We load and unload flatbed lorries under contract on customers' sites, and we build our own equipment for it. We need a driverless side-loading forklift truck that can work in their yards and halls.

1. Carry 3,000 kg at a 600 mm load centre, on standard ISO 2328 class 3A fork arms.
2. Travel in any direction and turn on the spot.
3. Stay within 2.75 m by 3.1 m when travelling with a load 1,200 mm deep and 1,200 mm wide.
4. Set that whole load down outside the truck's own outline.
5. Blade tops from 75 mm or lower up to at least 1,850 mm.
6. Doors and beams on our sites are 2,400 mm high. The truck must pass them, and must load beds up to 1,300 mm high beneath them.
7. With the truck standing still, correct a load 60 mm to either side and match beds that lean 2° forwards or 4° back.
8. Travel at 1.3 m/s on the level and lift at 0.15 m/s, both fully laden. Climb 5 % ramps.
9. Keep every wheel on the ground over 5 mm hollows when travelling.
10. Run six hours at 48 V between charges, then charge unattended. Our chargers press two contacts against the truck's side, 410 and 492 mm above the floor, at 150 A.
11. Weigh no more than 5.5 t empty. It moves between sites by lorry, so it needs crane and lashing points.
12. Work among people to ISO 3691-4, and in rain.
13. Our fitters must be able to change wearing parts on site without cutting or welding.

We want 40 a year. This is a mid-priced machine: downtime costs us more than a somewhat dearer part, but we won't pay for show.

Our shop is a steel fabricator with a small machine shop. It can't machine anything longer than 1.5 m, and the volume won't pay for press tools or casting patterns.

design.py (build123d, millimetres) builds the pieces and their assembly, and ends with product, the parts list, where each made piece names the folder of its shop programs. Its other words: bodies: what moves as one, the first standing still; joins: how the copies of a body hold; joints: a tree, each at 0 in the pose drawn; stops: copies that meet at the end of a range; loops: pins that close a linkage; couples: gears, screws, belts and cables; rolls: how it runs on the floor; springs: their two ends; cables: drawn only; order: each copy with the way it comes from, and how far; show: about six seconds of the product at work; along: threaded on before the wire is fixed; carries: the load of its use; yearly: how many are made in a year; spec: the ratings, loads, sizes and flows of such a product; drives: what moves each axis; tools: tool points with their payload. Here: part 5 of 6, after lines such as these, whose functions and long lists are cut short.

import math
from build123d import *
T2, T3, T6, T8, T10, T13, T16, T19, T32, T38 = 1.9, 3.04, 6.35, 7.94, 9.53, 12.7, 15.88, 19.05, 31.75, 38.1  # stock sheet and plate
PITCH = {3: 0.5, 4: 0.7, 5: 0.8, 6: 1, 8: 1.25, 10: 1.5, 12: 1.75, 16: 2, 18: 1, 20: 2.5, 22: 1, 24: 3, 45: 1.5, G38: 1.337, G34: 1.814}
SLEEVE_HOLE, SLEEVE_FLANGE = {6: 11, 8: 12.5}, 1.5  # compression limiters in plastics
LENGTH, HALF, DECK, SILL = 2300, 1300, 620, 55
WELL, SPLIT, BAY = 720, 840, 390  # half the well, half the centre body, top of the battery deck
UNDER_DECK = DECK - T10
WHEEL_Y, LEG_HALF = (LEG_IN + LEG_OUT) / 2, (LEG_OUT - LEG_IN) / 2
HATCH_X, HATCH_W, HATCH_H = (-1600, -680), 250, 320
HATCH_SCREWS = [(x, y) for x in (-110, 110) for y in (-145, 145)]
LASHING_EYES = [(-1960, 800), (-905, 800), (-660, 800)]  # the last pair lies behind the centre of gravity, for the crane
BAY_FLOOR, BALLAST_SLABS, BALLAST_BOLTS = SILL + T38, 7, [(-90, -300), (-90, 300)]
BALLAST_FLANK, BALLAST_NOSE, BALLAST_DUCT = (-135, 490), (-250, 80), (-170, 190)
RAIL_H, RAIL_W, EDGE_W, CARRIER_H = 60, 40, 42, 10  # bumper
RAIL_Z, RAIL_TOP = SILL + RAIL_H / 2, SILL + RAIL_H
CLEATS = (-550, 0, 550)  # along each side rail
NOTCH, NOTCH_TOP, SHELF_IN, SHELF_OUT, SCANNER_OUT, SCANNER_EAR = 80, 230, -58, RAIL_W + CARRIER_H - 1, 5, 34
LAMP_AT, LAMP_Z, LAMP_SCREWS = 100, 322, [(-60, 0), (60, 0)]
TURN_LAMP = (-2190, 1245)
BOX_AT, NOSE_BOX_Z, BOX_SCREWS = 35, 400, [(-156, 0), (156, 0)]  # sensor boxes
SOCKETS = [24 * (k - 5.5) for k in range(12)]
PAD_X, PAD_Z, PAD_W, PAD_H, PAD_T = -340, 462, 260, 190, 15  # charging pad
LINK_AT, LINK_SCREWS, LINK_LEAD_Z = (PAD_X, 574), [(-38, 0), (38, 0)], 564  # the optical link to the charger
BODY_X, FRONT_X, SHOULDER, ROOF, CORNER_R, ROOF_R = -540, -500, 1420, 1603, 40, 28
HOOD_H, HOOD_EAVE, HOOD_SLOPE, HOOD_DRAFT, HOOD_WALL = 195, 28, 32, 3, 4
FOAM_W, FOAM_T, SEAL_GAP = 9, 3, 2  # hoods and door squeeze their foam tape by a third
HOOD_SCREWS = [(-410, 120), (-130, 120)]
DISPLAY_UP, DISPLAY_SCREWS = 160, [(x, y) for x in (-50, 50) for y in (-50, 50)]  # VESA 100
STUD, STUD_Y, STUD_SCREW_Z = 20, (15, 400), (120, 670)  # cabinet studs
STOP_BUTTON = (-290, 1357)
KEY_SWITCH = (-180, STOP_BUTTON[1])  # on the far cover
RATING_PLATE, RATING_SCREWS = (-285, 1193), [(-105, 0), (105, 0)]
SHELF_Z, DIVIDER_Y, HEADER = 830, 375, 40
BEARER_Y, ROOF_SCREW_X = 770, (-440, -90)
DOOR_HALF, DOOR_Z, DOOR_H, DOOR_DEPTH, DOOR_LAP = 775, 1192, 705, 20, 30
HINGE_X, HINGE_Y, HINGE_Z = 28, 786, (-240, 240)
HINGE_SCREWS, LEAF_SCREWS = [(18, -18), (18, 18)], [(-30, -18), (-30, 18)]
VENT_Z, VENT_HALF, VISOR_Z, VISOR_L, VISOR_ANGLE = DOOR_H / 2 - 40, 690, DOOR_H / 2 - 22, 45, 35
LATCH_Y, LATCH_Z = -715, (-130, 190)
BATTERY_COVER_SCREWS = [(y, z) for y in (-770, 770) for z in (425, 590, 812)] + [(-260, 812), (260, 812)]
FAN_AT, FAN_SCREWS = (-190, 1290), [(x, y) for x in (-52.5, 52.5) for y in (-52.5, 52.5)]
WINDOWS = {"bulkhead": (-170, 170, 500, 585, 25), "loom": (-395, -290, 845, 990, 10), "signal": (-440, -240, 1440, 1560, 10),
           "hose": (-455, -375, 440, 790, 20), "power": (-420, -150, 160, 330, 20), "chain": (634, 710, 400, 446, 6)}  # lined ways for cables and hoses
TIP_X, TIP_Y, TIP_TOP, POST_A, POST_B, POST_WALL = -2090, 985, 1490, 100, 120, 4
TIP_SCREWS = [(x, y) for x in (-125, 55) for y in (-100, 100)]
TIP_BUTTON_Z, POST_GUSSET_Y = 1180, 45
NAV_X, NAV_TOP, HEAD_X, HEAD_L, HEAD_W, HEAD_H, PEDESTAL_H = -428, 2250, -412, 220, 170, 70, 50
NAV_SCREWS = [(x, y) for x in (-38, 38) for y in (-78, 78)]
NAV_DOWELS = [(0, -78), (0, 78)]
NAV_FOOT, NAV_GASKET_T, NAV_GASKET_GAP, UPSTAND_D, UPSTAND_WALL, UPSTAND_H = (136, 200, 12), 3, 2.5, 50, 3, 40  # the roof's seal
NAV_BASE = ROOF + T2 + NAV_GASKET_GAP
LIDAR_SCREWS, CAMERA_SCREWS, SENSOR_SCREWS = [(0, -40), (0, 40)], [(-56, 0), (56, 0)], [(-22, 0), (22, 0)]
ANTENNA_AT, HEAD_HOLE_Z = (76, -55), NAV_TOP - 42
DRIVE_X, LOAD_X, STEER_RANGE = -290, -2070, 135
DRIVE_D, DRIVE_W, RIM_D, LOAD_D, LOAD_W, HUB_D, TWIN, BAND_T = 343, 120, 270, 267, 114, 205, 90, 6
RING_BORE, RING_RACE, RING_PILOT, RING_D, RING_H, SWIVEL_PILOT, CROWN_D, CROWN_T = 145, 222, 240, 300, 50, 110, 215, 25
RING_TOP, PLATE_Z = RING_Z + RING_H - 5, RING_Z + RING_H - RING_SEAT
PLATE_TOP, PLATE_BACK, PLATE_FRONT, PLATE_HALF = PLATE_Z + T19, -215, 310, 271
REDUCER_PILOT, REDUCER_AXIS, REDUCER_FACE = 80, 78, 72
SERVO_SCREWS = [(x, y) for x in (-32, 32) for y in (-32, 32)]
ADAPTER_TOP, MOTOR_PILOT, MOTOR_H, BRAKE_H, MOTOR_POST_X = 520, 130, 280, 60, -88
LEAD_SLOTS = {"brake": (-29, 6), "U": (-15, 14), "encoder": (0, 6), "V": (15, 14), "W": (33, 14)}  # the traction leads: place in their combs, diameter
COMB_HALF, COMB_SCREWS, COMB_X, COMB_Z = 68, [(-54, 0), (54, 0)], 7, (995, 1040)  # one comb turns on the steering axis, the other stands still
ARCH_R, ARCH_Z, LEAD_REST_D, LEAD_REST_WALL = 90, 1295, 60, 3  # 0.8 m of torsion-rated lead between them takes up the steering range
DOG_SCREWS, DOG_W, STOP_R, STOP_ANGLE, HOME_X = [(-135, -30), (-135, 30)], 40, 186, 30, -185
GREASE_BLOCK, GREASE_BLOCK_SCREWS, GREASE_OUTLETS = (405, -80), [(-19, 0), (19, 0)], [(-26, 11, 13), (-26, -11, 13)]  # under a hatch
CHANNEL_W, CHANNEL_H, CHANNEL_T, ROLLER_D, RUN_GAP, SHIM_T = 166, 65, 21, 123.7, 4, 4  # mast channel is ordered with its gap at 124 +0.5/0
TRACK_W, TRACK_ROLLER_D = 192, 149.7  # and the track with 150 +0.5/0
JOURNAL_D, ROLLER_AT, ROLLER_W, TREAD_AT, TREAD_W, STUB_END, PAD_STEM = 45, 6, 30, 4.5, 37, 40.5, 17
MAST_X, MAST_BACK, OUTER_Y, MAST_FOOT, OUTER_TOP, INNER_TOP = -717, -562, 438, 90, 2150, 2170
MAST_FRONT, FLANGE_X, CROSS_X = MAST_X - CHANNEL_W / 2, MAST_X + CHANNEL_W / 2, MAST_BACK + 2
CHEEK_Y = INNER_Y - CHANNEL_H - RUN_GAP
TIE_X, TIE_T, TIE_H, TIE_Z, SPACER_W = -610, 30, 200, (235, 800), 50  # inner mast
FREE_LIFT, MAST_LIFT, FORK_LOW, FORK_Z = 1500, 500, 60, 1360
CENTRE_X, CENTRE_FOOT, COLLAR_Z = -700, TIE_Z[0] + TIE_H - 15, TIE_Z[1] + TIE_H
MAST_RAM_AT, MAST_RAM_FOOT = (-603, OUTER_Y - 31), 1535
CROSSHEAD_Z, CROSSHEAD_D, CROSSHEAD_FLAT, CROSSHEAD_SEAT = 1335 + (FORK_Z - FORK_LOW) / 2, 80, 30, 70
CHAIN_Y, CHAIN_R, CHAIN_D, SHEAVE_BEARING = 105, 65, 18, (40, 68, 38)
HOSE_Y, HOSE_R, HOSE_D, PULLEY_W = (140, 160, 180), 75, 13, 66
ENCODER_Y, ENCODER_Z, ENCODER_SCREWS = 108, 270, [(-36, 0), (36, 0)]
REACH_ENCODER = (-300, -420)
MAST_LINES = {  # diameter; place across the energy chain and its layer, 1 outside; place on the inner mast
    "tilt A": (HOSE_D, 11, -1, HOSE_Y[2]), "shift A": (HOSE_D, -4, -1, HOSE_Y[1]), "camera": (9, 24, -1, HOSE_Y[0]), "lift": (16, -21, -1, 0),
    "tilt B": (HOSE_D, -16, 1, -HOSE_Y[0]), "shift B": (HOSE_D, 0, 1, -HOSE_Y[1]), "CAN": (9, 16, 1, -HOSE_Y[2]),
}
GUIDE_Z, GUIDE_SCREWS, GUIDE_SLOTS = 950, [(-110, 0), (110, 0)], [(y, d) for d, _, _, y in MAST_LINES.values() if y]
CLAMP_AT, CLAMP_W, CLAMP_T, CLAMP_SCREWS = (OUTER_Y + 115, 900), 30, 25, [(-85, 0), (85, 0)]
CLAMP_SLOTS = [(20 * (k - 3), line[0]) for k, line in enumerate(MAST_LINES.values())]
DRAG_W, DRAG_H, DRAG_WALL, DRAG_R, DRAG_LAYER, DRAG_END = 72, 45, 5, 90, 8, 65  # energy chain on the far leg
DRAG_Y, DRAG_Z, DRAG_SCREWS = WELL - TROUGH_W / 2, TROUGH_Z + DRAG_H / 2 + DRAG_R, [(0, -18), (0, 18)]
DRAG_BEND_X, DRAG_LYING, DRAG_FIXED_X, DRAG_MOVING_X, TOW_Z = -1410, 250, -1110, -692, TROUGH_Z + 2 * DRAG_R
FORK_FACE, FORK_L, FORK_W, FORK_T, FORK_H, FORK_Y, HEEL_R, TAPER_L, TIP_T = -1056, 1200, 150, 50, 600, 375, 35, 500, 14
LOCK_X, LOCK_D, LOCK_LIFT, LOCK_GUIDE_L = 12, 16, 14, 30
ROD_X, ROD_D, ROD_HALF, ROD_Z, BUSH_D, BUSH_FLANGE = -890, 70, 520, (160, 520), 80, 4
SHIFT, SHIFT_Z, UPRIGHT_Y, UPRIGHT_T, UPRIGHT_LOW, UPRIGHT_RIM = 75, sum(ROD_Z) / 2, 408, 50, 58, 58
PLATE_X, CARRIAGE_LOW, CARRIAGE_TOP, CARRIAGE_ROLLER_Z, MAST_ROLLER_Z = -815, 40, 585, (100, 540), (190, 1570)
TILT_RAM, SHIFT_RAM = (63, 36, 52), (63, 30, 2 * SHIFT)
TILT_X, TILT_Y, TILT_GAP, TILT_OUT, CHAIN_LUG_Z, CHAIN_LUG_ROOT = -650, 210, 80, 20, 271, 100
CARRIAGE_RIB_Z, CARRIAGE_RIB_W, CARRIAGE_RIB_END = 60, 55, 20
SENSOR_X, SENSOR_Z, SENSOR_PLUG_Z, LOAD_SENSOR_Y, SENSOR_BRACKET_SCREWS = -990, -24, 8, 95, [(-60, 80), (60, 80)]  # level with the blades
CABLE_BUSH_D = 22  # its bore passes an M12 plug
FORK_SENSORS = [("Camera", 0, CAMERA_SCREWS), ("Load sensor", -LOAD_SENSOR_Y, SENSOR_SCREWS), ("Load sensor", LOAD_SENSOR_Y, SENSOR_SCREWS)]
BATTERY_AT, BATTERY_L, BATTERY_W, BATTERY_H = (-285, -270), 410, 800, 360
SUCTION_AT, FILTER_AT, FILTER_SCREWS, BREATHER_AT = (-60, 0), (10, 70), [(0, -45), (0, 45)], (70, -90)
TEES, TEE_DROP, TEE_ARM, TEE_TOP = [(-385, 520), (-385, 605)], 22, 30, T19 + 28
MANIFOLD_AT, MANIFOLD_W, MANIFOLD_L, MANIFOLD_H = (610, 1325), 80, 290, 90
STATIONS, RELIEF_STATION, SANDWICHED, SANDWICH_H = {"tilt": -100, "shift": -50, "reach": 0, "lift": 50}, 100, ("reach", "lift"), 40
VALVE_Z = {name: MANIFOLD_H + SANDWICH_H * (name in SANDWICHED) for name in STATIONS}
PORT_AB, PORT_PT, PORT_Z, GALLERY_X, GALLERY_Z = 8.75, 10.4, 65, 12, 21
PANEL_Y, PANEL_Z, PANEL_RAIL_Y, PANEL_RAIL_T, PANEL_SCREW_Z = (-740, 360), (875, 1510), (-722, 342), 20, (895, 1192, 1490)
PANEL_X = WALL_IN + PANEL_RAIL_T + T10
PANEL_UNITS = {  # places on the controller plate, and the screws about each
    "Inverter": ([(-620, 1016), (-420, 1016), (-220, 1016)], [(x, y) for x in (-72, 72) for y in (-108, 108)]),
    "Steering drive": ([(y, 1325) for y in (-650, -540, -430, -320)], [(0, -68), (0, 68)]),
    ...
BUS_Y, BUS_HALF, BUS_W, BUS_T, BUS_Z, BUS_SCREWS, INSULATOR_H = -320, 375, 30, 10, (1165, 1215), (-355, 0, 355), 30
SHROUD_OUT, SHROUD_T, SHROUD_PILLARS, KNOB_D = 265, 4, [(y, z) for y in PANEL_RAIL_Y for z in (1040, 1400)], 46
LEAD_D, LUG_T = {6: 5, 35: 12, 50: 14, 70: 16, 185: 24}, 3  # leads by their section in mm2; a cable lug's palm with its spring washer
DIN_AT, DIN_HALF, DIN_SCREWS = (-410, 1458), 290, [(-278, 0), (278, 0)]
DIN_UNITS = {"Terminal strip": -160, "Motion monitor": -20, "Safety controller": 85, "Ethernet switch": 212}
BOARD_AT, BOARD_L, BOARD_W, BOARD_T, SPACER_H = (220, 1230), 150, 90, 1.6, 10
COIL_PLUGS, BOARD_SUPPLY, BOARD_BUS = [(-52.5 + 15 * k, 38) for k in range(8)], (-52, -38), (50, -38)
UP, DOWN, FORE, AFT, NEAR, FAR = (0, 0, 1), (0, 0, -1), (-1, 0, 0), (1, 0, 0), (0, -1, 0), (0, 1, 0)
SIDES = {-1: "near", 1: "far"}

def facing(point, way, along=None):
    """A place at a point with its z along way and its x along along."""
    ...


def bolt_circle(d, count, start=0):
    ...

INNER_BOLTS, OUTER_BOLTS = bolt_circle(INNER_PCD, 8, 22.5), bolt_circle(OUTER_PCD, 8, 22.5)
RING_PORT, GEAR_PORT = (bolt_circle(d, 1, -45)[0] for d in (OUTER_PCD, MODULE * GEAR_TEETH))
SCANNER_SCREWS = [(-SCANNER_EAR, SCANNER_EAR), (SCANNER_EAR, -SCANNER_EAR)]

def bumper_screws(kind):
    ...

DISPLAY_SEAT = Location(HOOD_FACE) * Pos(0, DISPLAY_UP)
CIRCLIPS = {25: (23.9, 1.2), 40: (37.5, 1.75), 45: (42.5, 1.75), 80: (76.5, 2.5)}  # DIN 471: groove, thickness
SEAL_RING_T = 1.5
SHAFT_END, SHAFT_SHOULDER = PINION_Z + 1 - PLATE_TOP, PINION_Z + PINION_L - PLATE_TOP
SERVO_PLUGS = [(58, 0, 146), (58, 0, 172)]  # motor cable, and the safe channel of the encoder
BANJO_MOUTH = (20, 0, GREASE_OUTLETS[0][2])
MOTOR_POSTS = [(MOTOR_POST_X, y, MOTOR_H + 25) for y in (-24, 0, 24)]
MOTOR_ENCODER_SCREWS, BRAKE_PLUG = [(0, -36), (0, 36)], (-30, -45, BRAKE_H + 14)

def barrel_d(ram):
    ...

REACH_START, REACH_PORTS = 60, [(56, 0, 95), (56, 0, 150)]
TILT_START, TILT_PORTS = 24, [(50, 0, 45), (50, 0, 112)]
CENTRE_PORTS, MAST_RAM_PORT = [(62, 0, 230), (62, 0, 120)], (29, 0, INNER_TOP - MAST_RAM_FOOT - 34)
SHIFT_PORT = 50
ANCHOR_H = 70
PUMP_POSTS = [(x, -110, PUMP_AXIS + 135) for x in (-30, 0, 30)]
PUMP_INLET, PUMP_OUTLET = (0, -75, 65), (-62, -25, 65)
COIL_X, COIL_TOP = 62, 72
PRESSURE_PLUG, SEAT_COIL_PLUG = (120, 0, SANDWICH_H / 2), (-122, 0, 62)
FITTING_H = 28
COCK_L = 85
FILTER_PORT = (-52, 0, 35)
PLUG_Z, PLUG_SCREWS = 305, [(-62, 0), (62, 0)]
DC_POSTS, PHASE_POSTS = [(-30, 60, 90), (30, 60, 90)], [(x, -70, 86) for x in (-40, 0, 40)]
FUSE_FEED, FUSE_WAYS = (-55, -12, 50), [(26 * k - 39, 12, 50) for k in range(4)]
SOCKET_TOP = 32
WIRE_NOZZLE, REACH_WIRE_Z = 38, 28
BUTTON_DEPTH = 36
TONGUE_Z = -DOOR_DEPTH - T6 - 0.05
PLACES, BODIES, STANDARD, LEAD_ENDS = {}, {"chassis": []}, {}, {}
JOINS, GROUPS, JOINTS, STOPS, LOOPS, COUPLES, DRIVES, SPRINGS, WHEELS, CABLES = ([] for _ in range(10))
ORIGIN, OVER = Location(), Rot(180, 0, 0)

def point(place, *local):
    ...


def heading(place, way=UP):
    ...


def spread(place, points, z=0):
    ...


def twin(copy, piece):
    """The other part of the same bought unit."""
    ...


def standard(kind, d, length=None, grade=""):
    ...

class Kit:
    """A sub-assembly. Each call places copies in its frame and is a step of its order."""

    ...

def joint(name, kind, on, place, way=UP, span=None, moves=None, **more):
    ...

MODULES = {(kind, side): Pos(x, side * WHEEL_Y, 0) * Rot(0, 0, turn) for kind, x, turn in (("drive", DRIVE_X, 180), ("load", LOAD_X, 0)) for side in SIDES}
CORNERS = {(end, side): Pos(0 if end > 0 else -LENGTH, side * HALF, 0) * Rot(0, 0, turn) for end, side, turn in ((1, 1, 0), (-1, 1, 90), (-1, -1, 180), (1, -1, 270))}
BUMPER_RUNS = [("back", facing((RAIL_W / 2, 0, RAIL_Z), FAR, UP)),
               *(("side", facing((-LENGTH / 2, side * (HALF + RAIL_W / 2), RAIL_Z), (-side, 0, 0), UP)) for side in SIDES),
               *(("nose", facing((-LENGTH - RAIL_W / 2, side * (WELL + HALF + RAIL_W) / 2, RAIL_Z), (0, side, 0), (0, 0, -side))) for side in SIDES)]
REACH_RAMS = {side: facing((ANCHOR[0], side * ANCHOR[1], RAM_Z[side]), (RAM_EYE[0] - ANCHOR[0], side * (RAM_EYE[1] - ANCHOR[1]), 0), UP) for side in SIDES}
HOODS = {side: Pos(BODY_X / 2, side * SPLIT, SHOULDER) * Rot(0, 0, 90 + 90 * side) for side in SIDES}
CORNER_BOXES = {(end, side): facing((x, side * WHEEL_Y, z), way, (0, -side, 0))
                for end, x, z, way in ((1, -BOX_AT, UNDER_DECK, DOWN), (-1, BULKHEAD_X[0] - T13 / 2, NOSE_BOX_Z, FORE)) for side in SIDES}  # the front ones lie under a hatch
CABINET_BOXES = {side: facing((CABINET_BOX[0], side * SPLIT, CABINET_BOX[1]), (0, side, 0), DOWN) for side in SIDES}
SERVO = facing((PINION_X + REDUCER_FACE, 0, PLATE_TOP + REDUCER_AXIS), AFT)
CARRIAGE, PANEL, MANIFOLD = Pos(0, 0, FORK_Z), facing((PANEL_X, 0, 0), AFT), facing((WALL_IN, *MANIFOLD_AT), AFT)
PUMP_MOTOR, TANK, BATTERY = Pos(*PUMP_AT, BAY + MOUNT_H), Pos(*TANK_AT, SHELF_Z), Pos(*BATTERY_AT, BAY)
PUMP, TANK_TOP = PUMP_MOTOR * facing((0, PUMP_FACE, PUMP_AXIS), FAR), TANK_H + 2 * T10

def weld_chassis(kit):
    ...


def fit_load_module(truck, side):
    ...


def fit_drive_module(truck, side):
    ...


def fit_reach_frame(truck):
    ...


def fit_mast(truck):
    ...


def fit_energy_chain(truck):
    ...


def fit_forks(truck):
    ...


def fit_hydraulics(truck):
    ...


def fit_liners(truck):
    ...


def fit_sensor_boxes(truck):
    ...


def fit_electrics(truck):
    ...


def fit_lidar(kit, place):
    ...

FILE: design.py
def fit_covers(truck):
    for side, tag in SIDES.items():
        cover, button = Kit(f"{tag} cover"), facing((STOP_BUTTON[0], side * HALF, STOP_BUTTON[1]), (0, side, 0))
        cover.put(f"{tag.title()} cover", Pos(0, side * SPLIT, 0))
        cover.put("Stop button", button)
        cover.put("Panel nut", button * OVER * Pos(0, 0, T2), travel=500)
        if side < 0:
            plate = facing((RATING_PLATE[0], -HALF, RATING_PLATE[1]), NEAR)
            cover.put("Rating plate", plate)
            cover.screw(5, 10, spread(plate, RATING_SCREWS, T2), "Button screw")
            cover.nut(5, spread(plate * OVER, RATING_SCREWS, T2))
        else:
            key = facing((KEY_SWITCH[0], HALF, KEY_SWITCH[1]), FAR)
            cover.put("Key switch", key)
            cover.put("Panel nut", key * OVER * Pos(0, 0, T2), travel=500)
        truck.take(cover, (0, side, 0), 500)
        truck.screw(6, 10, [facing((x, side * (SPLIT + y), DECK + z), way) for x, way in ((0, AFT), (BODY_X, FORE)) for y in STUD_Y for z in STUD_SCREW_Z], "Button screw")
        hatches = [Pos(x, side * WHEEL_Y, DECK) for x in HATCH_X]
        truck.put("Hatch", *hatches)
        truck.screw(6, 10, [place for hatch in hatches for place in spread(hatch, HATCH_SCREWS, T3)], "Button screw")
        truck.put("Lashing eye", *(Pos(x, side * y, DECK) for x, y in LASHING_EYES))
        truck.put("Hood seal", HOODS[side], travel=250, glue=[f"Cabinet rim-{1 + (side > 0)}"])
    hood = Kit("near hood", HOODS[-1])
    hood.put("Near hood")
    hood.put("Display", DISPLAY_SEAT)
    hood.screw(4, 10, spread(DISPLAY_SEAT * OVER, DISPLAY_SCREWS, HOOD_WALL), "Button screw")
    truck.take(hood, UP, 250)
    truck.put("Far hood", HOODS[1], travel=250)
    pillars = [Pos(x, side * (SPLIT + y), SHOULDER + HOOD_H) for x, y in HOOD_SCREWS for side in SIDES]
    truck.put("Hood sleeve", *pillars)
    truck.screw(6, 12, [place * Pos(0, 0, SLEEVE_FLANGE) for place in pillars], "Button screw")
    truck.put("Roof", Pos(0, 0, ROOF))
    truck.screw(6, 10, [Pos(x, side * BEARER_Y, ROOF + T2) for x in ROOF_SCREW_X for side in SIDES], "Button screw")
    truck.put("Battery cover", way=AFT)
    truck.screw(6, 10, [facing((T2, y, z), AFT) for y, z in BATTERY_COVER_SCREWS], "Button screw")


def fit_door(truck):
    kit = Kit("door", facing((0, 0, DOOR_Z), AFT), "door")
    hinges, latches = [Pos(HINGE_Y, z, 0) for z in HINGE_Z], ("lower latch", "upper latch")
    truck.put("Door seal", kit.frame, glue=["Back wall-1"])
    door = kit.put("Door")
    kit.put("Door visor", Pos(0, VISOR_Z, DOOR_DEPTH), weld=door)
    kit.put("Door filter", Pos(0, VENT_Z, DOOR_DEPTH - T2) * OVER, glue=door)
    kit.put("Hinge leaf", *hinges, unit={"Hinge block": "chassis"})
    leaves = [place for hinge in hinges for place in spread(hinge, LEAF_SCREWS, DOOR_DEPTH)]
    kit.screw(5, 12, [place * Pos(0, 0, 5) for place in leaves], "Button screw")
    kit.nut(5, [place * OVER * Pos(0, 0, T2) for place in leaves])
    for name, z in zip(latches, LATCH_Z):
        latch = Pos(LATCH_Y, z, DOOR_DEPTH)
        kit.put("Latch housing", latch, unit={"Latch spindle": name})
        kit.put("Panel nut", latch * OVER * Pos(0, 0, T2))
        tongue = kit.put("Latch tongue", latch * Pos(0, 0, TONGUE_Z), way=DOWN, body=name)[0]
        kit.screw(5, 8, [latch * OVER * Pos(0, 0, T3 - TONGUE_Z)], "Button screw", name)
        joint(name, "hinge", "door", kit.frame * latch, span=[0, 90], holds_by=[twin(tongue, "Latch housing"), twin(tongue, "Latch spindle")])
    truck.take(kit, path=[(0, 20, 0), (150, 0, 0)])
    truck.screw(5, 30, [place for hinge in hinges for place in spread(kit.frame * hinge, HINGE_SCREWS, 22)])
    joint("door", "hinge", "chassis", Pos(HINGE_X, HINGE_Y, DOOR_Z), span=[0, 110], after={name: 90 for name in latches})


def fit_sensors(truck):
    for side, tag in SIDES.items():
        kit = Kit(f"{tag} tip post", Pos(TIP_X, side * TIP_Y, DECK))
        foot = kit.put("Tip foot")
        post = kit.put("Tip post", Pos(0, 0, T10), weld=foot)
        kit.put("Long gusset", *(facing((-POST_A / 2, hand * POST_GUSSET_Y, T10), UP, FORE) for hand in SIDES), way=FORE, weld=foot + post)
        for hand in SIDES:
            kit.put("Short gusset", facing((0, hand * POST_B / 2, T10), UP, (0, hand, 0)), way=(0, hand, 0), weld=foot + post)
        kit.put("Tip cap", Pos(0, 0, TIP_TOP - DECK), weld=post)
        fit_lidar(kit, Pos(0, 0, TIP_TOP - DECK + T6))
        kit.put("Stop button", facing((-POST_A / 2, 0, TIP_BUTTON_Z - DECK), FORE))
        truck.take(kit, UP, 150)
        truck.screw(8, 20, spread(kit.frame, TIP_SCREWS, T10))
    kit, head = Kit("navigation post"), Pos(HEAD_X, 0, NAV_TOP)
    base = Pos(NAV_X, 0, NAV_BASE)
    foot = kit.put("Navigation foot", base)
    post = kit.put("Navigation post", base * Pos(0, 0, T10), weld=foot)
    tray = kit.put("Sensor head", head * Pos(0, 0, -HEAD_H), weld=post)
    pedestal = kit.put("Pedestal", Pos(NAV_X, 0, NAV_TOP), weld=tray)
    kit.put("Pedestal cap", Pos(NAV_X, 0, NAV_TOP + PEDESTAL_H - T6), weld=pedestal)
    under = facing((HEAD_X + HEAD_L / 2 - 25, 0, NAV_TOP - HEAD_H), DOWN, FAR)
    kit.put("Camera plate", under, way=AFT, weld=tray)
    kit.put("Antenna", head * Pos(*ANTENNA_AT, 0))
    kit.put("Camera", under * Pos(0, 0, T6))
    kit.screw(5, 12, spread(under, CAMERA_SCREWS, T6 + 4))
    fit_lidar(kit, Pos(NAV_X, 0, NAV_TOP + PEDESTAL_H))
    truck.put("Dowel", *spread(base, NAV_DOWELS, ROOF - T13 - NAV_BASE), press=["Post bearer-1"])
    truck.put("Roof gasket", base * Pos(0, 0, -NAV_GASKET_GAP))
    truck.put(standard("Washer", 12), *spread(base, NAV_SCREWS, -NAV_GASKET_GAP))
    truck.take(kit, UP, 700)
    truck.put("Bonded seal", *spread(base, NAV_SCREWS, T10), travel=20)
    truck.screw(12, 30, spread(base, NAV_SCREWS, T10 + SEAL_RING_T))
    lamps = []
    for (end, side), corner in CORNERS.items():
        seat = corner * Pos(SCANNER_OUT, SCANNER_OUT, RAIL_TOP + T6)
        truck.put("Safety scanner", seat, way=(end, 0, 0))
        truck.screw(5, 12, spread(seat, SCANNER_SCREWS, 6))
        x = corner.position.X
        lamps += [facing((x - end * LAMP_AT, side * HALF, LAMP_Z), (0, side, 0)), facing((x, side * (HALF - LAMP_AT), LAMP_Z), (end, 0, 0))]
    turn_lamps = [Pos(TURN_LAMP[0], side * TURN_LAMP[1], DECK) for side in SIDES]
    truck.put("Corner lamp", *lamps)
    truck.put("Turn lamp", *turn_lamps)
    truck.screw(5, 12, [place for lamp in lamps + turn_lamps for place in spread(lamp, LAMP_SCREWS, 4)])
    edges = []
    for kind, rail in BUMPER_RUNS:
        face = rail * Pos(0, RAIL_W / 2, 0)
        carrier = truck.put(f"{kind.title()} carrier", face, way=heading(rail, FAR))
        truck.screw(4, 6, [face * facing((0, 2, z), FAR) for z in bumper_screws(kind)], "Button screw")
        edges += truck.put(f"{kind.title()} edge", face, way=heading(rail, FAR), snap=carrier)
    for (end, side), corner in CORNERS.items():
        k = side > 0
        truck.put("Edge corner", corner * Pos(RAIL_W, RAIL_W, RAIL_Z), way=(end, 0, 0), glue=[edges[1 + k], edges[0 if end > 0 else 3 + k]])
    cleats = [Pos(x - LENGTH / 2, side * (HALF + RAIL_W / 2), RAIL_TOP) * Rot(0, 0, 90 - 90 * side) for side in SIDES for x in CLEATS]
    truck.put("Edge cleat", *cleats)
    truck.screw(6, 10, [cleat * Pos(0, 0, T3) for cleat in cleats], "Button screw")


TRUCK = Kit("truck")
weld_chassis(TRUCK)
fit_liners(TRUCK)
fit_sensor_boxes(TRUCK)
for leg_side in SIDES:
    fit_load_module(TRUCK, leg_side)
    fit_drive_module(TRUCK, leg_side)
for stage in (fit_reach_frame, fit_mast, fit_energy_chain, fit_forks, fit_hydraulics, fit_electrics, fit_covers, fit_door, fit_sensors):
    stage(TRUCK)


# ---------------------------------------------------------------- chains, hoses and cables
RED, BLACK, ORANGE_LEAD, GREY, STEEL = "red rubber", "black rubber", "orange rubber", "grey rubber", "steel"


def run(d, *route, finish=BLACK):
    """A line through corner points, each rounded to four diameters where there is room. A name changes the body that carries the points after it."""
    body, corners = "chassis", []
    for item in route:
        if isinstance(item, str):
            body = item
        else:
            corners.append((body, Vector(item)))
    legs = [b - a for (_, a), (_, b) in zip(corners, corners[1:])]
    shares = [leg.length * (0.95 if k in (0, len(legs) - 1) else 0.49) for k, leg in enumerate(legs)]
    through = [(*corners[0], legs[0])]
    for k, (body, corner) in enumerate(corners[1:-1]):
        cut = min(4 * max(d, 6) * math.tan(math.radians(legs[k].get_angle(legs[k + 1])) / 2), shares[k], shares[k + 1])
        through += [(body, corner - legs[k].normalized() * cut, legs[k]), (body, corner + legs[k + 1].normalized() * cut, legs[k + 1])][cut < 2:]
    through.append((*corners[-1], legs[-1]))
    CABLES.append({"d": d, "finish": finish, "through": [[body, [round(v, 2) for v in at], [round(v, 4) for v in way.normalized()]] for body, at, way in through]})


def on_panel(y, z, out):
    return PANEL_X + out, y, z


def terminal(piece, k, y, z, out):
    at = PANEL_UNITS[piece][0][k]
    return on_panel(at[0] + y, at[1] + z, out)


def on_rail(piece, y, z, out):
    return on_panel(DIN_AT[0] + DIN_UNITS[piece] + y, DIN_AT[1] + z, out)


def strip(k):
    return on_rail("Terminal strip", -90 + 12 * (k % 16), 14 if k < 16 else -14, 50)


def on_board(y, z):
    return on_panel(BOARD_AT[0] + y, BOARD_AT[1] + z, SPACER_H + BOARD_T + 9)


def jumper(d, a, b, out, finish=BLACK):
    """A bridge between two terminals of the controller plate."""
    run(d, a, (PANEL_X + out, *a[1:]), (PANEL_X + out, *b[1:]), b, finish=finish)


def socket(box, k, out=0):
    return point(box, SOCKETS[k], 0, SOCKET_TOP + out)


def switch_port(k):
    return on_rail("Ethernet switch", 24 * (k % 4) - 36, 33 - 22 * (k // 4), 95)


def can_port(k):
    return terminal("Computer", 0, 104, 22 * k - 55, 65)


def monitor_port(k):
    return on_rail("Motion monitor", 16 * (k // 4) + 4 * (k % 4) - 30, 22 * (k % 4) - 33, 95)


def loom(start, side, x, z, out=90):
    """From a terminal out to a lane, and along it through the partition into an end cabinet."""
    return [start, (x, *start[1:]), *[(x, start[1], z)] * (z != start[2]), (x, side * (SPLIT + out), z)]


def from_monitor(k, side, x, z):
    """From the motion monitor, down before the power leads and along a lane into an end cabinet."""
    start, front, y = monitor_port(k), PANEL_X + 225, -710 if side < 0 else -330
    return [*loom(start, side, front, z)[:3], (front, y, z), (x, y + side * 80, z), (x, side * (SPLIT + 40), z)]


def over_arch(side, name, plug):
    """A traction lead from under the fixed comb, over the rest, and down the steering axis through the turning comb to its plug."""
    module, (y, d) = MODULES["drive", side], LEAD_SLOTS[name]
    x, rise = COMB_X - d / 2, ADAPTER_TOP + plug[2]
    arch = [point(module, ARCH_R + u, y, ARCH_Z + v) for u, v in half_turn(ARCH_R)]
    turning = [(x, y, COMB_Z[0] + 40), (x, y, COMB_Z[0] - 50), (*plug[:2], rise + 3 * d), (*plug[:2], rise)]
    return [point(module, 2 * ARCH_R + x, y, COMB_Z[1] - 45), point(module, 2 * ARCH_R + x, y, COMB_Z[1] + 40), *arch, f"{SIDES[side]} drive steering", *(point(module, *p) for p in turning)]


def lay_power():
    branches = [("Steering drive", k, 62, terminal("Fuse block", 0, *way)) for k, way in enumerate(FUSE_WAYS)] + [("Converter", 0, 55, terminal("Control fuse", 0, 0, 15, 37))]
    for lane, (piece, k, depth, fuse) in enumerate(branches):
        jumper(5, LEAD_ENDS[piece, k, 0], terminal(piece, k, 7, -40, depth), 105)
        jumper(5, fuse, terminal(piece, k, 21, -40, depth), 90 + 6 * lane, RED)
    live = terminal("Isolator", 0, 0, 42, 80)  # ahead of the contactor, whose coil the converter feeds
    jumper(LEAD_D[6], live, terminal("Control fuse", 0, 0, -15, 37), 105, RED)
    jumper(LEAD_D[35], live, terminal("Charge fuse", 0, 0, 30, 55), 145, RED)
    jumper(LEAD_D[35], terminal("Charge fuse", 0, 0, -30, 55), terminal("Charge contactor", 0, 18, 0, 105), 175, RED)
    jumper(LEAD_D[35], LEAD_ENDS["Fuse block", 0, 1], terminal("Fuse block", 0, *FUSE_FEED), 125, RED)
    for pole, finish in enumerate((BLACK, RED)):
        for k in range(3):
            jumper(LEAD_D[70], LEAD_ENDS["Inverter", k, pole], terminal("Inverter", k, *DC_POSTS[pole]), 150 + 15 * pole, finish)
        x, y, z = point(BATTERY, 25 - 50 * pole, BATTERY_W / 2 + 50, PLUG_Z)
        end = terminal("Fuse", 0, 0, -30, 55) if pole else LEAD_ENDS["feed", 0, 0]
        run(LEAD_D[185], (x, y, z), (x, y + 90, z), *[(x, y + 90, BUS_Z[0] - 35)] * (not pole), (x, *end[1:]), end, finish=finish)
        stud, start = LEAD_ENDS["Charging strip", 0, pole], terminal("Charge contactor", 0, -18, 0, 105) if pole else LEAD_ENDS["charge", 0, 0]
        x, y, z = DRIVE_X + 200, -SPLIT - 50, start[2] if pole else 915
        run(LEAD_D[35], *loom(start, -1, -303, z, 50), (x + 14 * pole, y, z), (x + 14 * pole, y - 30, UNDER_DECK - 50), (x + 35, y - 110, stud[2]), (x + 35, -WHEEL_Y - 170, stud[2]),
            (stud[0], -WHEEL_Y - 170, stud[2]), stud, finish=finish)
    jumper(LEAD_D[185], terminal("Fuse", 0, 0, 30, 55), terminal("Isolator", 0, 0, -42, 80), 160, RED)
    jumper(LEAD_D[185], live, terminal("Contactor", 0, 18, 0, 105), 185, RED)
    jumper(LEAD_D[185], terminal("Contactor", 0, -18, 0, 105), LEAD_ENDS["feed", 0, 1], 190, RED)
    for phase, post in enumerate(PHASE_POSTS):
        for side, k in ((-1, 0), (1, 1)):
            start, arch = terminal("Inverter", k, *post), over_arch(side, "UVW"[phase], MOTOR_POSTS[phase])
            x, z = -329, 871 + 15 * side * (phase - 1)
            run(LEAD_D[50], start, (x, *start[1:]), (x, start[1] + side * 130, z), (x, side * (SPLIT + 22), z), (arch[0][0], arch[0][1] - side * 40, z), *arch, finish=ORANGE_LEAD)
        start, top = terminal("Inverter", 2, *post), point(PUMP_MOTOR, *PUMP_POSTS[phase])
        run(LEAD_D[50], start, (top[0], *start[1:]), (*top[:2], start[2]), top, finish=ORANGE_LEAD)
    for k, ((kind, side), module) in enumerate(MODULES.items()):
        x, z = (-470, 905) if kind == "drive" else (-450, 920)
        leads = loom(terminal("Steering drive", k, -12, -40, 62), side, -350, z, 40), from_monitor(4 * k, side, -338, z - 8)
        for n, (d, finish) in enumerate(((10, ORANGE_LEAD), (6, GREY))):
            plug = module * SERVO * Pos(SERVO_PLUGS[n])
            near = point(plug, 50 + 12 * n, 0, 0)
            run(d, *leads[n], (x, near[1], leads[n][-1][2]), (x, *near[1:]), near, point(plug), finish=finish)


BOX_LINKS = [(8, 9), (10, 11)]  # sockets in and out for the safety bus and for 24 V; 0 to 7 take sensors and lamps


def wire_corner(end, side):
    box, x = CORNER_BOXES[end, side], CORNERS[end, side].position.X

    def at(a, b, z):
        return x - end * a, side * (HALF - b), z

    def home(k, z):
        """To a socket: straight up at the back, along the skirt or over the wheel module at the front."""
        if end > 0:
            return (*socket(box, k)[:2], z), socket(box, k)
        b, near = (30 if z < PLATE_Z else 105) + 6 * k, socket(box, k, 45 + 6 * k)
        return at(130, b, z), (near[0] - 90, side * (HALF - b), z), near, socket(box, k)

    run(6, at(27.5, 27.5, 145), at(BOX_AT + 15, BOX_AT + 15, 145), *home(3, 145), finish=GREY)  # scanner's supply and switching outputs
    run(5, at(0, LAMP_AT, LAMP_Z), at(BOX_AT, LAMP_AT, LAMP_Z), *home(0, LAMP_Z))
    run(5, at(LAMP_AT, 0, LAMP_Z), at(LAMP_AT, 36, LAMP_Z), *[at(50, 70, LAMP_Z)] * (end > 0), *home(1, LAMP_Z)[end < 0:])
    run(4, at(70, -60, RAIL_TOP), at(70, -60, 135), at(66, 54, 135), *home(4, 135))  # safety edges
    run(4, at(-60, 70, RAIL_TOP), at(-60, 70, 135), at(22, 66, 135), *home(2, 135))
    switch = point(MODULES["drive" if end > 0 else "load", side], HOME_X, 0, PLATE_TOP + 20)
    run(5, f"{SIDES[side]} drive rocker" if end > 0 else "chassis", switch, (*switch[:2], 525), "chassis", *home(5, 525))
    if (end, side) == (1, -1):
        run(5, (PAD_X, -HALF, LINK_LEAD_Z), at(-PAD_X, 105, LINK_LEAD_Z), at(80, 105, 540), (-80, socket(box, 6)[1], 540), *home(6, 540))
    if end > 0:
        run(6, *ethernet(side, 0), (-120, side * (SPLIT + 70), 950), (-120, side * (SPLIT + 70), 560), at(50, 380, 480), at(50, 380, 155), at(50, 61, 155), at(22, 33, 155), finish=GREY)
        return
    button, lamp_at = (TIP_X - POST_A / 2 + BUTTON_DEPTH, side * TIP_Y, TIP_BUTTON_Z), (TURN_LAMP[0], side * TURN_LAMP[1])
    run(5, button, (TIP_X + 14, *button[1:]), (TIP_X + 14, button[1], 565), at(300, 141, 565), *home(6, 565)[1:])
    run(5, (*lamp_at, DECK), (*lamp_at, 575), *home(7, 575))
    scanner = [(-1700, side * (WHEEL_Y - 135), 530), (-1700, side * (WHEEL_Y - 135), 300), (-1700, side * (HALF - 25), 155), at(110, 25, 155), at(56, 45, 155), at(33, 22, 155)]
    lidar = [(TIP_X, side * (WHEEL_Y - 126), 530), (TIP_X, side * TIP_Y, 530), (TIP_X, side * TIP_Y, TIP_TOP + T6)]
    for n, route in ((1, scanner), (2, lidar)):
        lead, y = ethernet(side, n), route[0][1]
        run(6, *lead, (-435, y, lead[-1][2]), (-435, y, 530), *route, finish=GREY)


def ethernet(side, n):
    """The nth lead from the switch into an end cabinet."""
    return loom(switch_port(7 + 4 * (side < 0) + n), side, -335, 950 + 8 * n, 70)


def wire_leg(side):
    box, back, front = CABINET_BOXES[side], CORNER_BOXES[1, side], CORNER_BOXES[-1, side]
    for n, (feed, (into, onward)) in enumerate(zip((ethernet(side, 3), loom(strip(16 + (side > 0)), side, -347, 978)), BOX_LINKS)):
        lane, y = side * (SPLIT + 85 + 10 * n), side * (WHEEL_Y - 158 + 9 * n)
        run(7, *feed, (*feed[-1][:2], socket(box, into)[2]), socket(box, into, 60), socket(box, into), finish=GREY)
        run(7, socket(box, onward), socket(box, onward, 53 + 10 * n), (-105, lane, socket(box, onward)[2]), (-105, lane, 515), socket(back, into, 63), socket(back, into), finish=GREY)
        run(7, socket(back, onward), socket(back, onward, 38), (-130, y, 540), (-1560, y, 540), socket(front, into, 52), socket(front, into), finish=GREY)
    k, z = side > 0, 942
    leads = {"brake": (loom(terminal("Inverter", k, -22, 0, 88), side, -350, z, 40), BRAKE_PLUG), "encoder": (from_monitor(1 + 4 * k, side, -326, z), (0, 0, BRAKE_H + 46))}
    for name, (lead, plug) in leads.items():
        arch = over_arch(side, name, point(Pos(0, 0, MOTOR_H), *plug))
        run(6, *lead, (arch[0][0] + 50, arch[0][1], z), (*arch[0][:2], z), *arch[1:], finish=GREY)
    jumper(6, monitor_port(2 + 4 * k), terminal("Inverter", k, 22, 0, 88), 200 + 10 * k, GREY)  # hands the encoder's signal on
    button = (STOP_BUTTON[0], side * (HALF - BUTTON_DEPTH), STOP_BUTTON[1])
    run(5, button, (button[0], side * (HALF - 110), button[2]), socket(box, 2, 270), socket(box, 2))
    fan = (FAN_AT[0] - 60, side * (SPLIT + 15), FAN_AT[1])
    run(4, fan, (fan[0] - 60, *fan[1:]), socket(box, 1, 50), socket(box, 1))


def lay_signals():
    for end, side in CORNERS:
        wire_corner(end, side)
    for side in SIDES:
        wire_leg(side)
    screen, box, lead = HOODS[-1] * DISPLAY_SEAT, CABINET_BOXES[-1], ethernet(-1, 4)
    for x, z, route in ((-4, socket(box, 0)[2], [socket(box, 0, 270), socket(box, 0)]), (4, 1230, [(-400, -WHEEL_Y - 80, 1230), (-400, lead[-1][1], 1230), (*lead[-1][:2], 1230), *lead[::-1]])):  # the display's supply and data
        below = point(screen, x, 0, -50)
        run(6, point(screen, x, 0, 0), below, (*below[:2], z), *route, finish=GREY)
    camera, antenna = (HEAD_X + HEAD_L / 2 - 37, 0, NAV_TOP - HEAD_H - T6), (HEAD_X + ANTENNA_AT[0], ANTENNA_AT[1], NAV_TOP - 14)
    heads = [[(NAV_X, 0, NAV_TOP + PEDESTAL_H)], [camera, (*camera[:2], HEAD_HOLE_Z), (NAV_X + 14, 0, HEAD_HOLE_Z)],
             [antenna, (*antenna[:2], HEAD_HOLE_Z), (antenna[0] - 5, -9, HEAD_HOLE_Z), (NAV_X + 14, -9, HEAD_HOLE_Z)]]
    for k, route in enumerate(heads):
        port = switch_port(k)
        run(6, *route, (*route[-1][:2], PANEL_Z[1] + 30), (PANEL_X + 140 + 10 * k, port[1], PANEL_Z[1] + 30), (PANEL_X + 140 + 10 * k, *port[1:]), port, finish=GREY)
    jumper(6, switch_port(3), terminal("Computer", 0, -104, 20, 65), 130, GREY)
    jumper(6, switch_port(4), on_rail("Safety controller", 50, -30, 120), 150, GREY)
    jumper(6, strip(15), on_rail("Safety controller", -50, 30, 120), 160, RED)
    jumper(6, strip(13), on_rail("Ethernet switch", -46, 44, 95), 175, RED)
    jumper(6, strip(12), monitor_port(3), 130, RED)
    jumper(6, monitor_port(13), on_rail("Safety controller", -40, -11, 120), 145, GREY)
    jumper(6, monitor_port(10), can_port(1), 240, GREY)
    jumper(6, on_rail("Safety controller", -30, -40, 120), terminal("Steering drive", 3, 14, 40, 62), 150, GREY)  # safe torque off
    jumper(5, on_rail("Safety controller", 30, -40, 120), terminal("Contactor", 0, 0, 20, 85), 215)
    jumper(5, on_rail("Safety controller", -10, -40, 120), terminal("Charge contactor", 0, 0, 20, 85), 225)
    jumper(7, terminal("Converter", 0, -21, 40, 55), strip(31), 170, RED)
    jumper(6, strip(14), terminal("Computer", 0, -104, 50, 65), 185, RED)
    jumper(6, on_rail("Safety controller", 10, -40, 120), on_board(*BOARD_SUPPLY), 200, RED)
    jumper(4, terminal("Computer", 0, 104, 55, 65), terminal("Horn", 0, -36, 0, 50), 90)
    nodes = [on_board(*BOARD_BUS), can_port(0), *(terminal("Steering drive", k, 0, 40, 62) for k in (3, 2, 1, 0)), *(terminal("Inverter", k, 0, 0, 88) for k in range(3))]
    for a, b in zip(nodes, nodes[1:]):  # CAN, with the safe torque off pair
        jumper(6, a, b, 120, GREY)
    (x, y), z, duct = REACH_ENCODER, BAY_FLOOR + 20, (BALLAST_DUCT[0], BALLAST_DUCT[1] - 15)
    port, lane = monitor_port(14), PANEL_X + SHROUD_OUT - 12
    run(6, (x + 28, y, z), (x + 65, y, z), (x + 25, y + 300, z), (x + 25, duct[1], z), (*duct, z), (*duct, SHELF_Z - 130), (lane, duct[1], SHELF_Z - 30), (lane, duct[1], port[2]), (lane, *port[1:]), port, finish=GREY)
    run(1.5, (x - WIRE_NOZZLE, y, BAY_FLOOR + REACH_WIRE_Z), "reach frame", (CROSS_X + T19, y, BAY_FLOOR + REACH_WIRE_Z), finish=STEEL)
    (x, y, z), end = point(BATTERY, 0, BATTERY_W / 2 + 50, PLUG_Z + 18), terminal("Inverter", 2, 22, 0, 88)
    run(6, (x, y, z), (x, y + 25, z), (x, y + 25, SHELF_Z + 40), (lane + 4, y, SHELF_Z + 90), (lane + 4, *end[1:]), end, finish=GREY)  # CAN to the battery's BMS
    key, x, top = (KEY_SWITCH[0], HALF - BUTTON_DEPTH, KEY_SWITCH[1]), x - 42, 922
    run(5, (x, y, z), (x, y + 25, z), (x + 20, y + 25, SHELF_Z), (x + 20, y + 25, top), (x, y + 60, top), (x, SPLIT + 30, top), (-70, SPLIT + 30, top), (-70, SPLIT + 30, 1200),
        (key[0], HALF - 130, key[2]), key)  # the key switch closes the battery's own contactor
    sensor = point(MANIFOLD * Pos(0, STATIONS["lift"], MANIFOLD_H), *PRESSURE_PLUG)
    run(5, *past_divider(can_port(2), -345, sensor[1] + 35), (sensor[0], sensor[1] + 35, sensor[2]), sensor, finish=GREY)
    for k, station in enumerate((STATIONS["lift"], RELIEF_STATION)):
        coil, x = point(MANIFOLD * Pos(0, station, MANIFOLD_H), *SEAT_COIL_PLUG), -284 - 8 * k
        run(5, *past_divider(on_rail("Safety controller", 30 + 20 * k, 36, 120), x, coil[1]), (x, *coil[1:]), coil)
    coils = [point(MANIFOLD, side * COIL_X, y, VALVE_Z[name] + COIL_TOP) for name, y in STATIONS.items() for side in SIDES]
    for k, coil in enumerate(coils):
        start, x, z = on_board(*COIL_PLUGS[k]), -272 + 4 * k, 1480 + 6 * k
        run(5, start, (x, *start[1:]), (x, start[1], z), (x, coil[1], z), (x, *coil[1:]), coil)


def past_divider(start, x, y):
    """From a terminal through the signal window, over the valves."""
    z = WINDOWS["signal"][3] - 35
    return [start, (x, *start[1:]), (x, start[1], z), (x, y, z)]


def half_turn(r):
    """Corners of a line that wraps the upper half of a circle."""
    return bolt_circle(2 * r / math.cos(math.radians(22.5)), 8, 22.5)[:4]


def over_crosshead(y, r):
    return ["crosshead", *((CENTRE_X + x, y, CROSSHEAD_Z + z) for x, z in half_turn(r))]


def to_mast(name):
    """Through the front wall and the energy chain, out sideways under its cover, down through the clamp, and in a loop that takes up the mast's lift to the inner mast.
    All but the lift hose go on through the guide and over a pulley of the crosshead."""
    k, (d, across, layer, lane) = list(MAST_LINES).index(name), MAST_LINES[name]
    y, r, drop, turn = DRAG_Y + across, DRAG_R + layer * DRAG_LAYER, -424 + layer * DRAG_LAYER, MAST_BACK - 36 + across
    low, high, arch, loop = DRAG_Z - r, DRAG_Z + r, CLAMP_AT[1] + 110, 520 - 20 * k
    x, held, guide = MAST_BACK + d / 2, CLAMP_AT[0] + CLAMP_SLOTS[k][0], TIE_X + TIE_T + d / 2
    route = [(drop, y - 8, DECK), (drop, y - 8, low + 25), (FRONT_X - 60, y - 8, low + 25), (FRONT_X - 260, y, low), (DRAG_FIXED_X, y, low),
             "energy chain", *((DRAG_BEND_X - v, y, DRAG_Z - u) for u, v in half_turn(r)),
             "reach frame", (DRAG_MOVING_X - DRAG_END / 2, y, high), (turn, y, high), (turn, held, high), (x - 130, held, arch), (x, held, arch), (x, held, loop), "inner mast", (x, lane, loop)]
    onward = [(x, lane, TIE_Z[1] - 160), (guide, lane, TIE_Z[1] - 40), (guide, lane, COLLAR_Z + 40), (guide - 18, lane, COLLAR_Z + 150), *over_crosshead(lane, HOSE_R), "carriage"]
    return route + onward * (name != "lift")

def lay_hydraulics():
    def from_port(name, side):
        """Out of a valve station and down beside the manifold."""
        x, y, z = point(MANIFOLD, side * (MANIFOLD_W / 2 + FITTING_H), STATIONS[name], PORT_Z)
        lane = y + side * (48 + 16 * list(STATIONS).index(name))
        return [(x, y, z), (x, lane, z), (x, lane, SHELF_Z + 120)]

    run(30, point(TANK, *SUCTION_AT, -COCK_L), point(PUMP, *PUMP_INLET))
    outlet, inlet, back = point(PUMP, *PUMP_OUTLET), *(point(MANIFOLD, side * GALLERY_X, side * (MANIFOLD_L / 2 + FITTING_H), GALLERY_Z) for side in SIDES)
    run(18, outlet, (-390, *outlet[1:]), (-390, outlet[1], SHELF_Z + 120), (*inlet[:2], inlet[2] - 80), inlet)
    sump = point(TANK * Pos(*FILTER_AT, TANK_TOP), *FILTER_PORT)
    run(18, back, (*back[:2], back[2] + 75), (-300, back[1], back[2] + 75), (-300, *sump[1:]), sump)
    for k, side in enumerate(SIDES):
        (x, y), z, (px, _, pz) = TEES[k], BAY - T19 - TEE_DROP, REACH_PORTS[k]
        run(HOSE_D, *from_port("reach", side), (x, y, BAY + 180), (x, y, BAY - T19 + TEE_TOP))
        for ram_side, ram in REACH_RAMS.items():
            run(10, (x + ram_side * TEE_ARM, y, z), (x + ram_side * (TEE_ARM + 55 + 14 * k), y, z), f"{SIDES[ram_side]} reach barrel", point(ram, px, ram_side * 70, pz), point(ram, px, ram_side * 12, pz))
        for name in ("tilt", "shift"):
            key = f"{name} {'AB'[k]}"
            route, y = [*from_port(name, side), *to_mast(key)], MAST_LINES[key][3]
            if name == "tilt":
                end = point(CARRIAGE, TILT_X - TILT_PORTS[k][2], -side * TILT_Y, ROD_Z[0] + TILT_PORTS[k][0])
                run(HOSE_D, *route, (CENTRE_X - HOSE_R, y, end[2] + 230), (*end[:2], end[2] + 110), "tilt barrels", end)
                rise, x = end[2] + 132 + 18 * k, PLATE_X + T19 + 7
                run(10, "tilt barrels", end, "carriage", (*end[:2], rise - 50), (x, end[1], rise), (x, -end[1], rise), (end[0], -end[1], rise - 50), "tilt barrels", (end[0], -end[1], end[2]))
            else:
                end = point(CARRIAGE, ROD_X, y, SHIFT_Z + SHIFT_PORT)
                run(HOSE_D, *route, (CENTRE_X - HOSE_R, y, end[2] + 55), (ROD_X, y, end[2] + 55), "tilt frame", end)
        y = side * CHAIN_Y
        run(CHAIN_D, "inner mast", (CENTRE_X + CHAIN_R, y, COLLAR_Z + T19 + ANCHOR_H), *over_crosshead(y, CHAIN_R), "carriage", (CENTRE_X - CHAIN_R, y, FORK_Z + CHAIN_LUG_Z + T19 + ANCHOR_H), finish="blackened steel")
        start = point(Pos(CENTRE_X, 0, CENTRE_FOOT), *CENTRE_PORTS[1])
        end, y = (MAST_RAM_AT[0], side * (MAST_RAM_AT[1] - MAST_RAM_PORT[0]), MAST_RAM_FOOT + MAST_RAM_PORT[2]), side * CHEEK_Y
        run(12, "inner mast", start, (TIE_X + 12, 0, start[2]), (TIE_X + 12, y, start[2]), (TIE_X - 12, y, TIE_Z[1] - 80), (TIE_X - 12, y, COLLAR_Z + 100), (end[0], y, end[2]), end, finish=STEEL)
        run(1.5, "inner mast", (CENTRE_X, side * ENCODER_Y, ENCODER_Z - side * WIRE_NOZZLE), *(("reach frame", (CENTRE_X, ENCODER_Y, MAST_FOOT)) if side > 0 else ("carriage", (CENTRE_X, -ENCODER_Y, FORK_Z + CHAIN_LUG_Z))), finish=STEEL)
    route, end = to_mast("lift"), point(Pos(CENTRE_X, 0, CENTRE_FOOT), *CENTRE_PORTS[0])
    run(MAST_LINES["lift"][0], *from_port("lift", -1), *route, (*route[-1][:2], end[2]), end)


def lay_grease_lines():
    for (kind, side), module in MODULES.items():
        for port, outlet in zip((RING_PORT, GEAR_PORT), GREASE_OUTLETS):
            start, end = module * Pos(*GREASE_BLOCK, PLATE_TOP) * Pos(outlet), module * Pos(*port, PLATE_TOP) * Pos(BANJO_MOUTH)
            run(6, f"{SIDES[side]} drive rocker" if kind == "drive" else "chassis", point(start), point(start, -40, 0, 0), point(end, 40, 0, 0), point(end))


def lay_mast_cables():
    x, plugs = PLATE_X - 9, [point(CARRIAGE, SENSOR_X + 15, y, SENSOR_PLUG_Z) for _, y, _ in FORK_SENSORS]
    past_rib, over_rib = x - CARRIAGE_RIB_W - 30, FORK_Z + CARRIAGE_RIB_Z + 42
    for name, start, out, y, plug in (("camera", switch_port(5), -325, 770, plugs[0]), ("CAN", monitor_port(9), -335, 782, plugs[1])):
        d, lane = MAST_LINES[name][::3]
        run(d, *past_divider(start, out, y), (-400, y, SHELF_Z + 360), (-400, y - 20, SHELF_Z + 60), *to_mast(name), (CENTRE_X - HOSE_R, lane, FORK_Z + 410), (x, 0.7 * lane, FORK_Z + 410),
            (x, 0.7 * lane, FORK_Z + 330), "fork frame", (x - 22, plug[1], over_rib), (past_rib, plug[1], over_rib), (past_rib, *plug[1:]), plug, finish=GREY)
    lane = MAST_LINES["CAN"][3]
    run(5, "fork frame", plugs[1], *((x - 80, y, z + 4) for _, y, z in plugs[1:]), plugs[2], finish=GREY)
    tee = (x, 0.7 * lane, FORK_Z + 375)
    run(5, "carriage", tee, (x, -60, FORK_Z + 420), "tilt frame", (ROD_X, -60, FORK_Z + 420), point(CARRIAGE, ROD_X, -60, SHIFT_Z + barrel_d(SHIFT_RAM) / 2), finish=GREY)
    encoder = point(CARRIAGE, TILT_X - 78, -TILT_Y, ROD_Z[0] + barrel_d(TILT_RAM) / 2)
    run(5, "carriage", (CENTRE_X - HOSE_R, lane, FORK_Z + 460), (*encoder[:2], FORK_Z + 400), "tilt barrels", encoder, finish=GREY)
    for side in SIDES:
        plug, back = (TIE_X - 25, side * ENCODER_Y, ENCODER_Z + 28), TIE_X + TIE_T + 10
        run(5, "inner mast", plug, (*plug[:2], TIE_Z[1] - 100), (back, lane, TIE_Z[1] - 60), (back, lane, GUIDE_Z - CLAMP_W / 2), finish=GREY)
        y = DRAG_Y + side * (DRAG_W - DRAG_WALL) / 2
        for z in (DRAG_H / 2 - 7, 7 - DRAG_H / 2):
            run(DRAG_WALL, (DRAG_FIXED_X - DRAG_END / 2, y, DRAG_Z - DRAG_R + z), "energy chain", (DRAG_BEND_X + DRAG_LYING, y, DRAG_Z - DRAG_R + z))
            run(DRAG_WALL, "reach frame", (DRAG_MOVING_X - DRAG_END / 2, y, DRAG_Z + DRAG_R + z), "energy chain", (DRAG_BEND_X, y, DRAG_Z + DRAG_R + z))


lay_power()
lay_signals()
lay_hydraulics()
lay_grease_lines()
lay_mast_cables()


# ---------------------------------------------------------------- bill of materials
S235, S355, DC01, CRMO, BRONZE = "mild steel S235", "structural steel S355", "steel DC01", "alloy steel 42CrMo4", "phosphor bronze"
DARK, ORANGE, SLATE, ZINC = "#33373f paint", "#e8380f paint", "#56595c paint", "zinc steel"
MADE = [
    (S235, DARK, "Near skirt, Far skirt, Nose plate, Deck, Far deck, Eye boss, Hatch, Ballast slab, Side rail, Back rail, Nose rail, Scanner shelf, Battery guide, Battery bracket, "
                 "Tip post, Tip foot, Long gusset, Short gusset, Tip cap, Tank base, Tank shell, Tank end, Tank lid, Tank cover, Chain trough, Rub rail, Chain cover, Sensor bracket"),
    (S355, DARK, "Leg wall, Bulkhead, Leg floor, Ledge, Track, Back plate, Bay floor, Battery deck, Anchor lug, Load plate, Rocker plate, Rocker arm, Rocker tube, Rocker lug, Swivel crown, Swivel web, "
                 "Reach beam, Reach cross plate, Seat front, Seat web, Mast seat, Reach lug, Roller stub, Carriage cheek, Carriage plate, Tilt lug, Chain lug, Tilt link, "
                 "Carriage rib, Slide upright, Upper bar, Lower bar, End plate, Rub strip"),
    (S235, ORANGE, "Front wall, Back wall, Partition, Shelf, Divider, Header, Roof bearer, Post bearer, Roof upstand, Panel rail, Cabinet stud, Cabinet rim, Hood pillar, Lead arm, Lead rest, "
                   "Navigation post, Navigation foot, Sensor head, Camera plate, Pedestal, Pedestal cap"),
    (S355, ORANGE, "Outer upright, Inner upright, Mast side, Mast sill, Outer tie, Mast rib, Mast foot, Mast gusset, Ram bracket, Ram steady, Tie spacer, Lower tie, Middle tie, "
                   "Mast stub, Ram foot, Ram collar, Mast head, Tow arm, Clamp arm"),
    (DC01, ORANGE, "Near cover, Far cover, Roof, Battery cover"),
    (DC01, SLATE, "Door, Door visor"),
    ("ASA", "#e8380f plastic", "Near hood, Far hood"),
    (S355, ZINC, "Droop stop, Pinion retainer, Steering dog, Latch tongue"),
    (S235, ZINC, "Lead bracket, Splash guard, Edge cleat"),
    ("steel C45", ZINC, "Track stop, Spring guide, Stop post, Bearing spacer, Shroud pillar"),
    ("steel C45", "blackened steel", "Chain sheave"),
    ("ductile iron", DARK, "Drive rim, Load hub, Motor adapter"),
    (CRMO, "blackened steel", "Steering gear, Load axle, Clevis pin, Tilt pin, Crosshead"),
    (CRMO, "chrome", "Guide rod"),
    ("case-hardening steel 16MnCr5", "blackened steel", "Steering pinion"),
    (BRONZE, "bronze", "Pivot bush, Rod bush, Slide bush, Thrust pad"),
    ("aluminium 6063-T6", "aluminium", "Side carrier, Back carrier, Nose carrier"),
    ("aluminium 5052-H32", "aluminium", "Controller plate, Rating plate"),
    ("aluminium 6061-T6", "aluminium", "Manifold"),
    ("copper", "copper", "Bus bar, Charging strip"),
    ("acetal (POM)", "black plastic", "Hose pulley, Hose guide, Hose clamp, Lead comb"),
    ("acetal (POM)", "#22b85c plastic", "Charging pad"),
    ("rubber EPDM", "black rubber", "Roof gasket"),
    ("PC V0", "clear", "Shroud"),
    ("FR4", "green", "Valve board"),
]


def threads(d, points, way, depth, male=False, pitch=None):
    return [{"male": male, "d": d, "pitch": pitch or PITCH[d], "from": tuple(Vector(p)), "to": tuple(Vector(p) + Vector(way) * depth)} for p in points]


def stem(d, length, top=0):
    return threads(d, [(0, 0, top)], DOWN, length, True)


def level(points, z):
    return [(x, y, z) for x, y in points]


def bought(name, kg, finish="steel", material="steel C45", tapped=None, **more):
    return {"bought": name, "grams": round(1000 * kg), "finish": finish, "material": material, **({"threads": tapped} if tapped else {}), **more}


ALLOY, CASE = "aluminium A380", "PC"
SLEWING_RING = "sealed four-point slewing ring bearing 145 x 300 x 50, 35 kN m, with a grease port in its face"
REDUCER = "right-angle planetary reducer 64:1, 360 N m"
SERVO_MOTOR = "servo motor 48 V 1 kW 3.2 N m 3000 rpm with 4 N m brake and SIL 2 multi-turn absolute safety encoder"
GEARBOX = "bevel-helical wheel gearbox 32:1 with tapered roller hub bearings and lip seals, 3100 kg wheel load"
TRACTION_MOTOR = "AC traction motor 48 V 6.5 kW 23 N m 2700 rpm"
BRAKE = "spring-applied brake 24 V 32 N m with hand release"
DRIVE_TYRE, LOAD_TYRE = (f"polyurethane press-on tyre {d} x {width} x {seat} on a steel band" for d, width, seat in ((DRIVE_D, DRIVE_W, RIM_D), (LOAD_D, LOAD_W, HUB_D)))
WHEEL_BALLS = "ball bearing 6210-2RS 50 x 90 x 20"
ROLLER, TRACK_ROLLER = (f"sealed cylindrical roller mast bearing {JOURNAL_D} x {d} x {TREAD_W}" for d in (ROLLER_D, TRACK_ROLLER_D))
SHEAVE_ROLLERS = "sealed cylindrical roller sheave bearing SL04 5008, 40 x 68 x 38"
REACH_CYLINDER = "double-acting hydraulic cylinder 75/50 x 850, 180 bar, with PTFE-lined eyes"
CENTRE_CYLINDER = "single-acting hydraulic free-lift cylinder 80/60 x 750, 180 bar, with burst valve"
MAST_CYLINDER = "single-acting hydraulic lift cylinder 40/32 x 500, 180 bar, hollow rod, with burst valve"
TILT_CYLINDER = "double-acting hydraulic cylinder 63/36 x 52, 180 bar, with PTFE-lined eyes, holding valve and position encoder"
SHIFT_CYLINDER = "through-rod hydraulic cylinder 63/30 x 150, 180 bar, with holding valve and position encoder"
ENERGY_CHAIN = f"energy chain {DRAG_H} x {DRAG_W}, R{DRAG_R}, 1.25 m, with strain-relief end brackets"
FORK_LOCK = f"sprung lock pin kit for a class 3 fork: {LOCK_D} mm pin in an M24 guide"
HINGE, LATCH = "surface hinge 60 mm with 110 degree stop", "quarter-turn latch 22 mm with detent, for a square key"
FOAM_TAPE = f"self-adhesive EPDM foam tape {FOAM_W} x {FOAM_T}"
EDGE = "pressure-sensitive safety edge 60 x 37, {} long"
BOUGHT = {
    **{f"Circlip {d}": bought(f"circlip DIN 471 {d} x {t}", d * d * t / 440000, "blackened steel", "spring steel", flexible=True) for d, (_, t) in CIRCLIPS.items()},
    "Dowel": {"bought": "ISO2338 8x24"},
    "Washer M20": bought("hardened washer 21 x 37 x 3, 300 HV", 0.017, ZINC),
    "Bonded seal": bought("self-centring bonded seal washer M12, steel with an EPDM lip", 0.002, ZINC),
    "Hood sleeve": bought("flanged compression limiter sleeve M6 x 4", 0.004, ZINC),
    "Pad sleeve": bought("flanged compression limiter sleeve M8 x 15", 0.008, ZINC),
    "Guide sleeve": bought("flanged compression limiter sleeve M8 x 25", 0.011, ZINC),
    "Hood seal": bought(FOAM_TAPE, 0.008, "black rubber", "foam"),
    "Door seal": bought(FOAM_TAPE, 0.018, "black rubber", "foam"),
    "Cable bush": bought(f"nylon snap bush for a {CABLE_BUSH_D} mm hole", 0.002, "black plastic", "PA6"),
    **{f"{window.title()} liner": bought("self-adhesive rubber strip 20 x 2", (x1 - x0 + y1 - y0) / 10000, "black rubber", "rubber NBR") for window, (x0, x1, y0, y1, _) in WINDOWS.items()},
    **{f"Cable lug {section}x{screw}": bought(f"right-angle crimp lug {section} mm2 M{screw} with spring washer", 0.003 + section / 2500, "copper", "copper") for section, screw in ((6, 6), (35, 8), (70, 8), (185, 12))},
    "Panel nut": bought("panel nut M22 x 1", 0.01, ZINC, tapped=threads(22, [(0, 0, 0)], UP, 5)),
    "Lashing eye": bought("swivel load ring M24, 4 t in any direction", 1.3, ZINC, CRMO, stem(24, 36)),
    "Grease nipple": bought("grease nipple DIN 71412 A M6", 0.003, ZINC, tapped=stem(6, 5.5)),
    "Pad shim": bought("pack of shim rings DIN 988 20 x 28", 0.009),
    "Fork": bought(f"forged fork arm {FORK_W} x {FORK_T} x {FORK_L}, ISO 2328 class 3A, 2500 kg at 600 mm, proof-loaded and crack-tested to ISO 2330", 99, DARK, CRMO,
                   threads(24, [(FORK_T + LOCK_X, 0, FORK_H)], DOWN, LOCK_GUIDE_L + 5)),
    "Lock guide": bought(FORK_LOCK, 0.09, ZINC, tapped=stem(24, LOCK_GUIDE_L)),
    "Lock pin": bought(FORK_LOCK, 0.19, ZINC),
    "Slewing outer ring": bought(SLEWING_RING, 10, tapped=threads(12, level(OUTER_BOLTS, RING_H), DOWN, 26) + threads(6, level([RING_PORT], RING_H), DOWN, 10)),
    "Slewing inner ring": bought(SLEWING_RING, 7),
    "Steering reducer": bought(REDUCER, 6, "aluminium", tapped=threads(6, [(REDUCER_FACE, u, REDUCER_AXIS + v) for u, v in SERVO_SCREWS], FORE, 12)),
    "Reducer output": bought(REDUCER, 2.4, material=CRMO, tapped=threads(8, [(0, 0, SHAFT_END)], UP, 19)),
    "Reducer input": bought(REDUCER, 0.2),
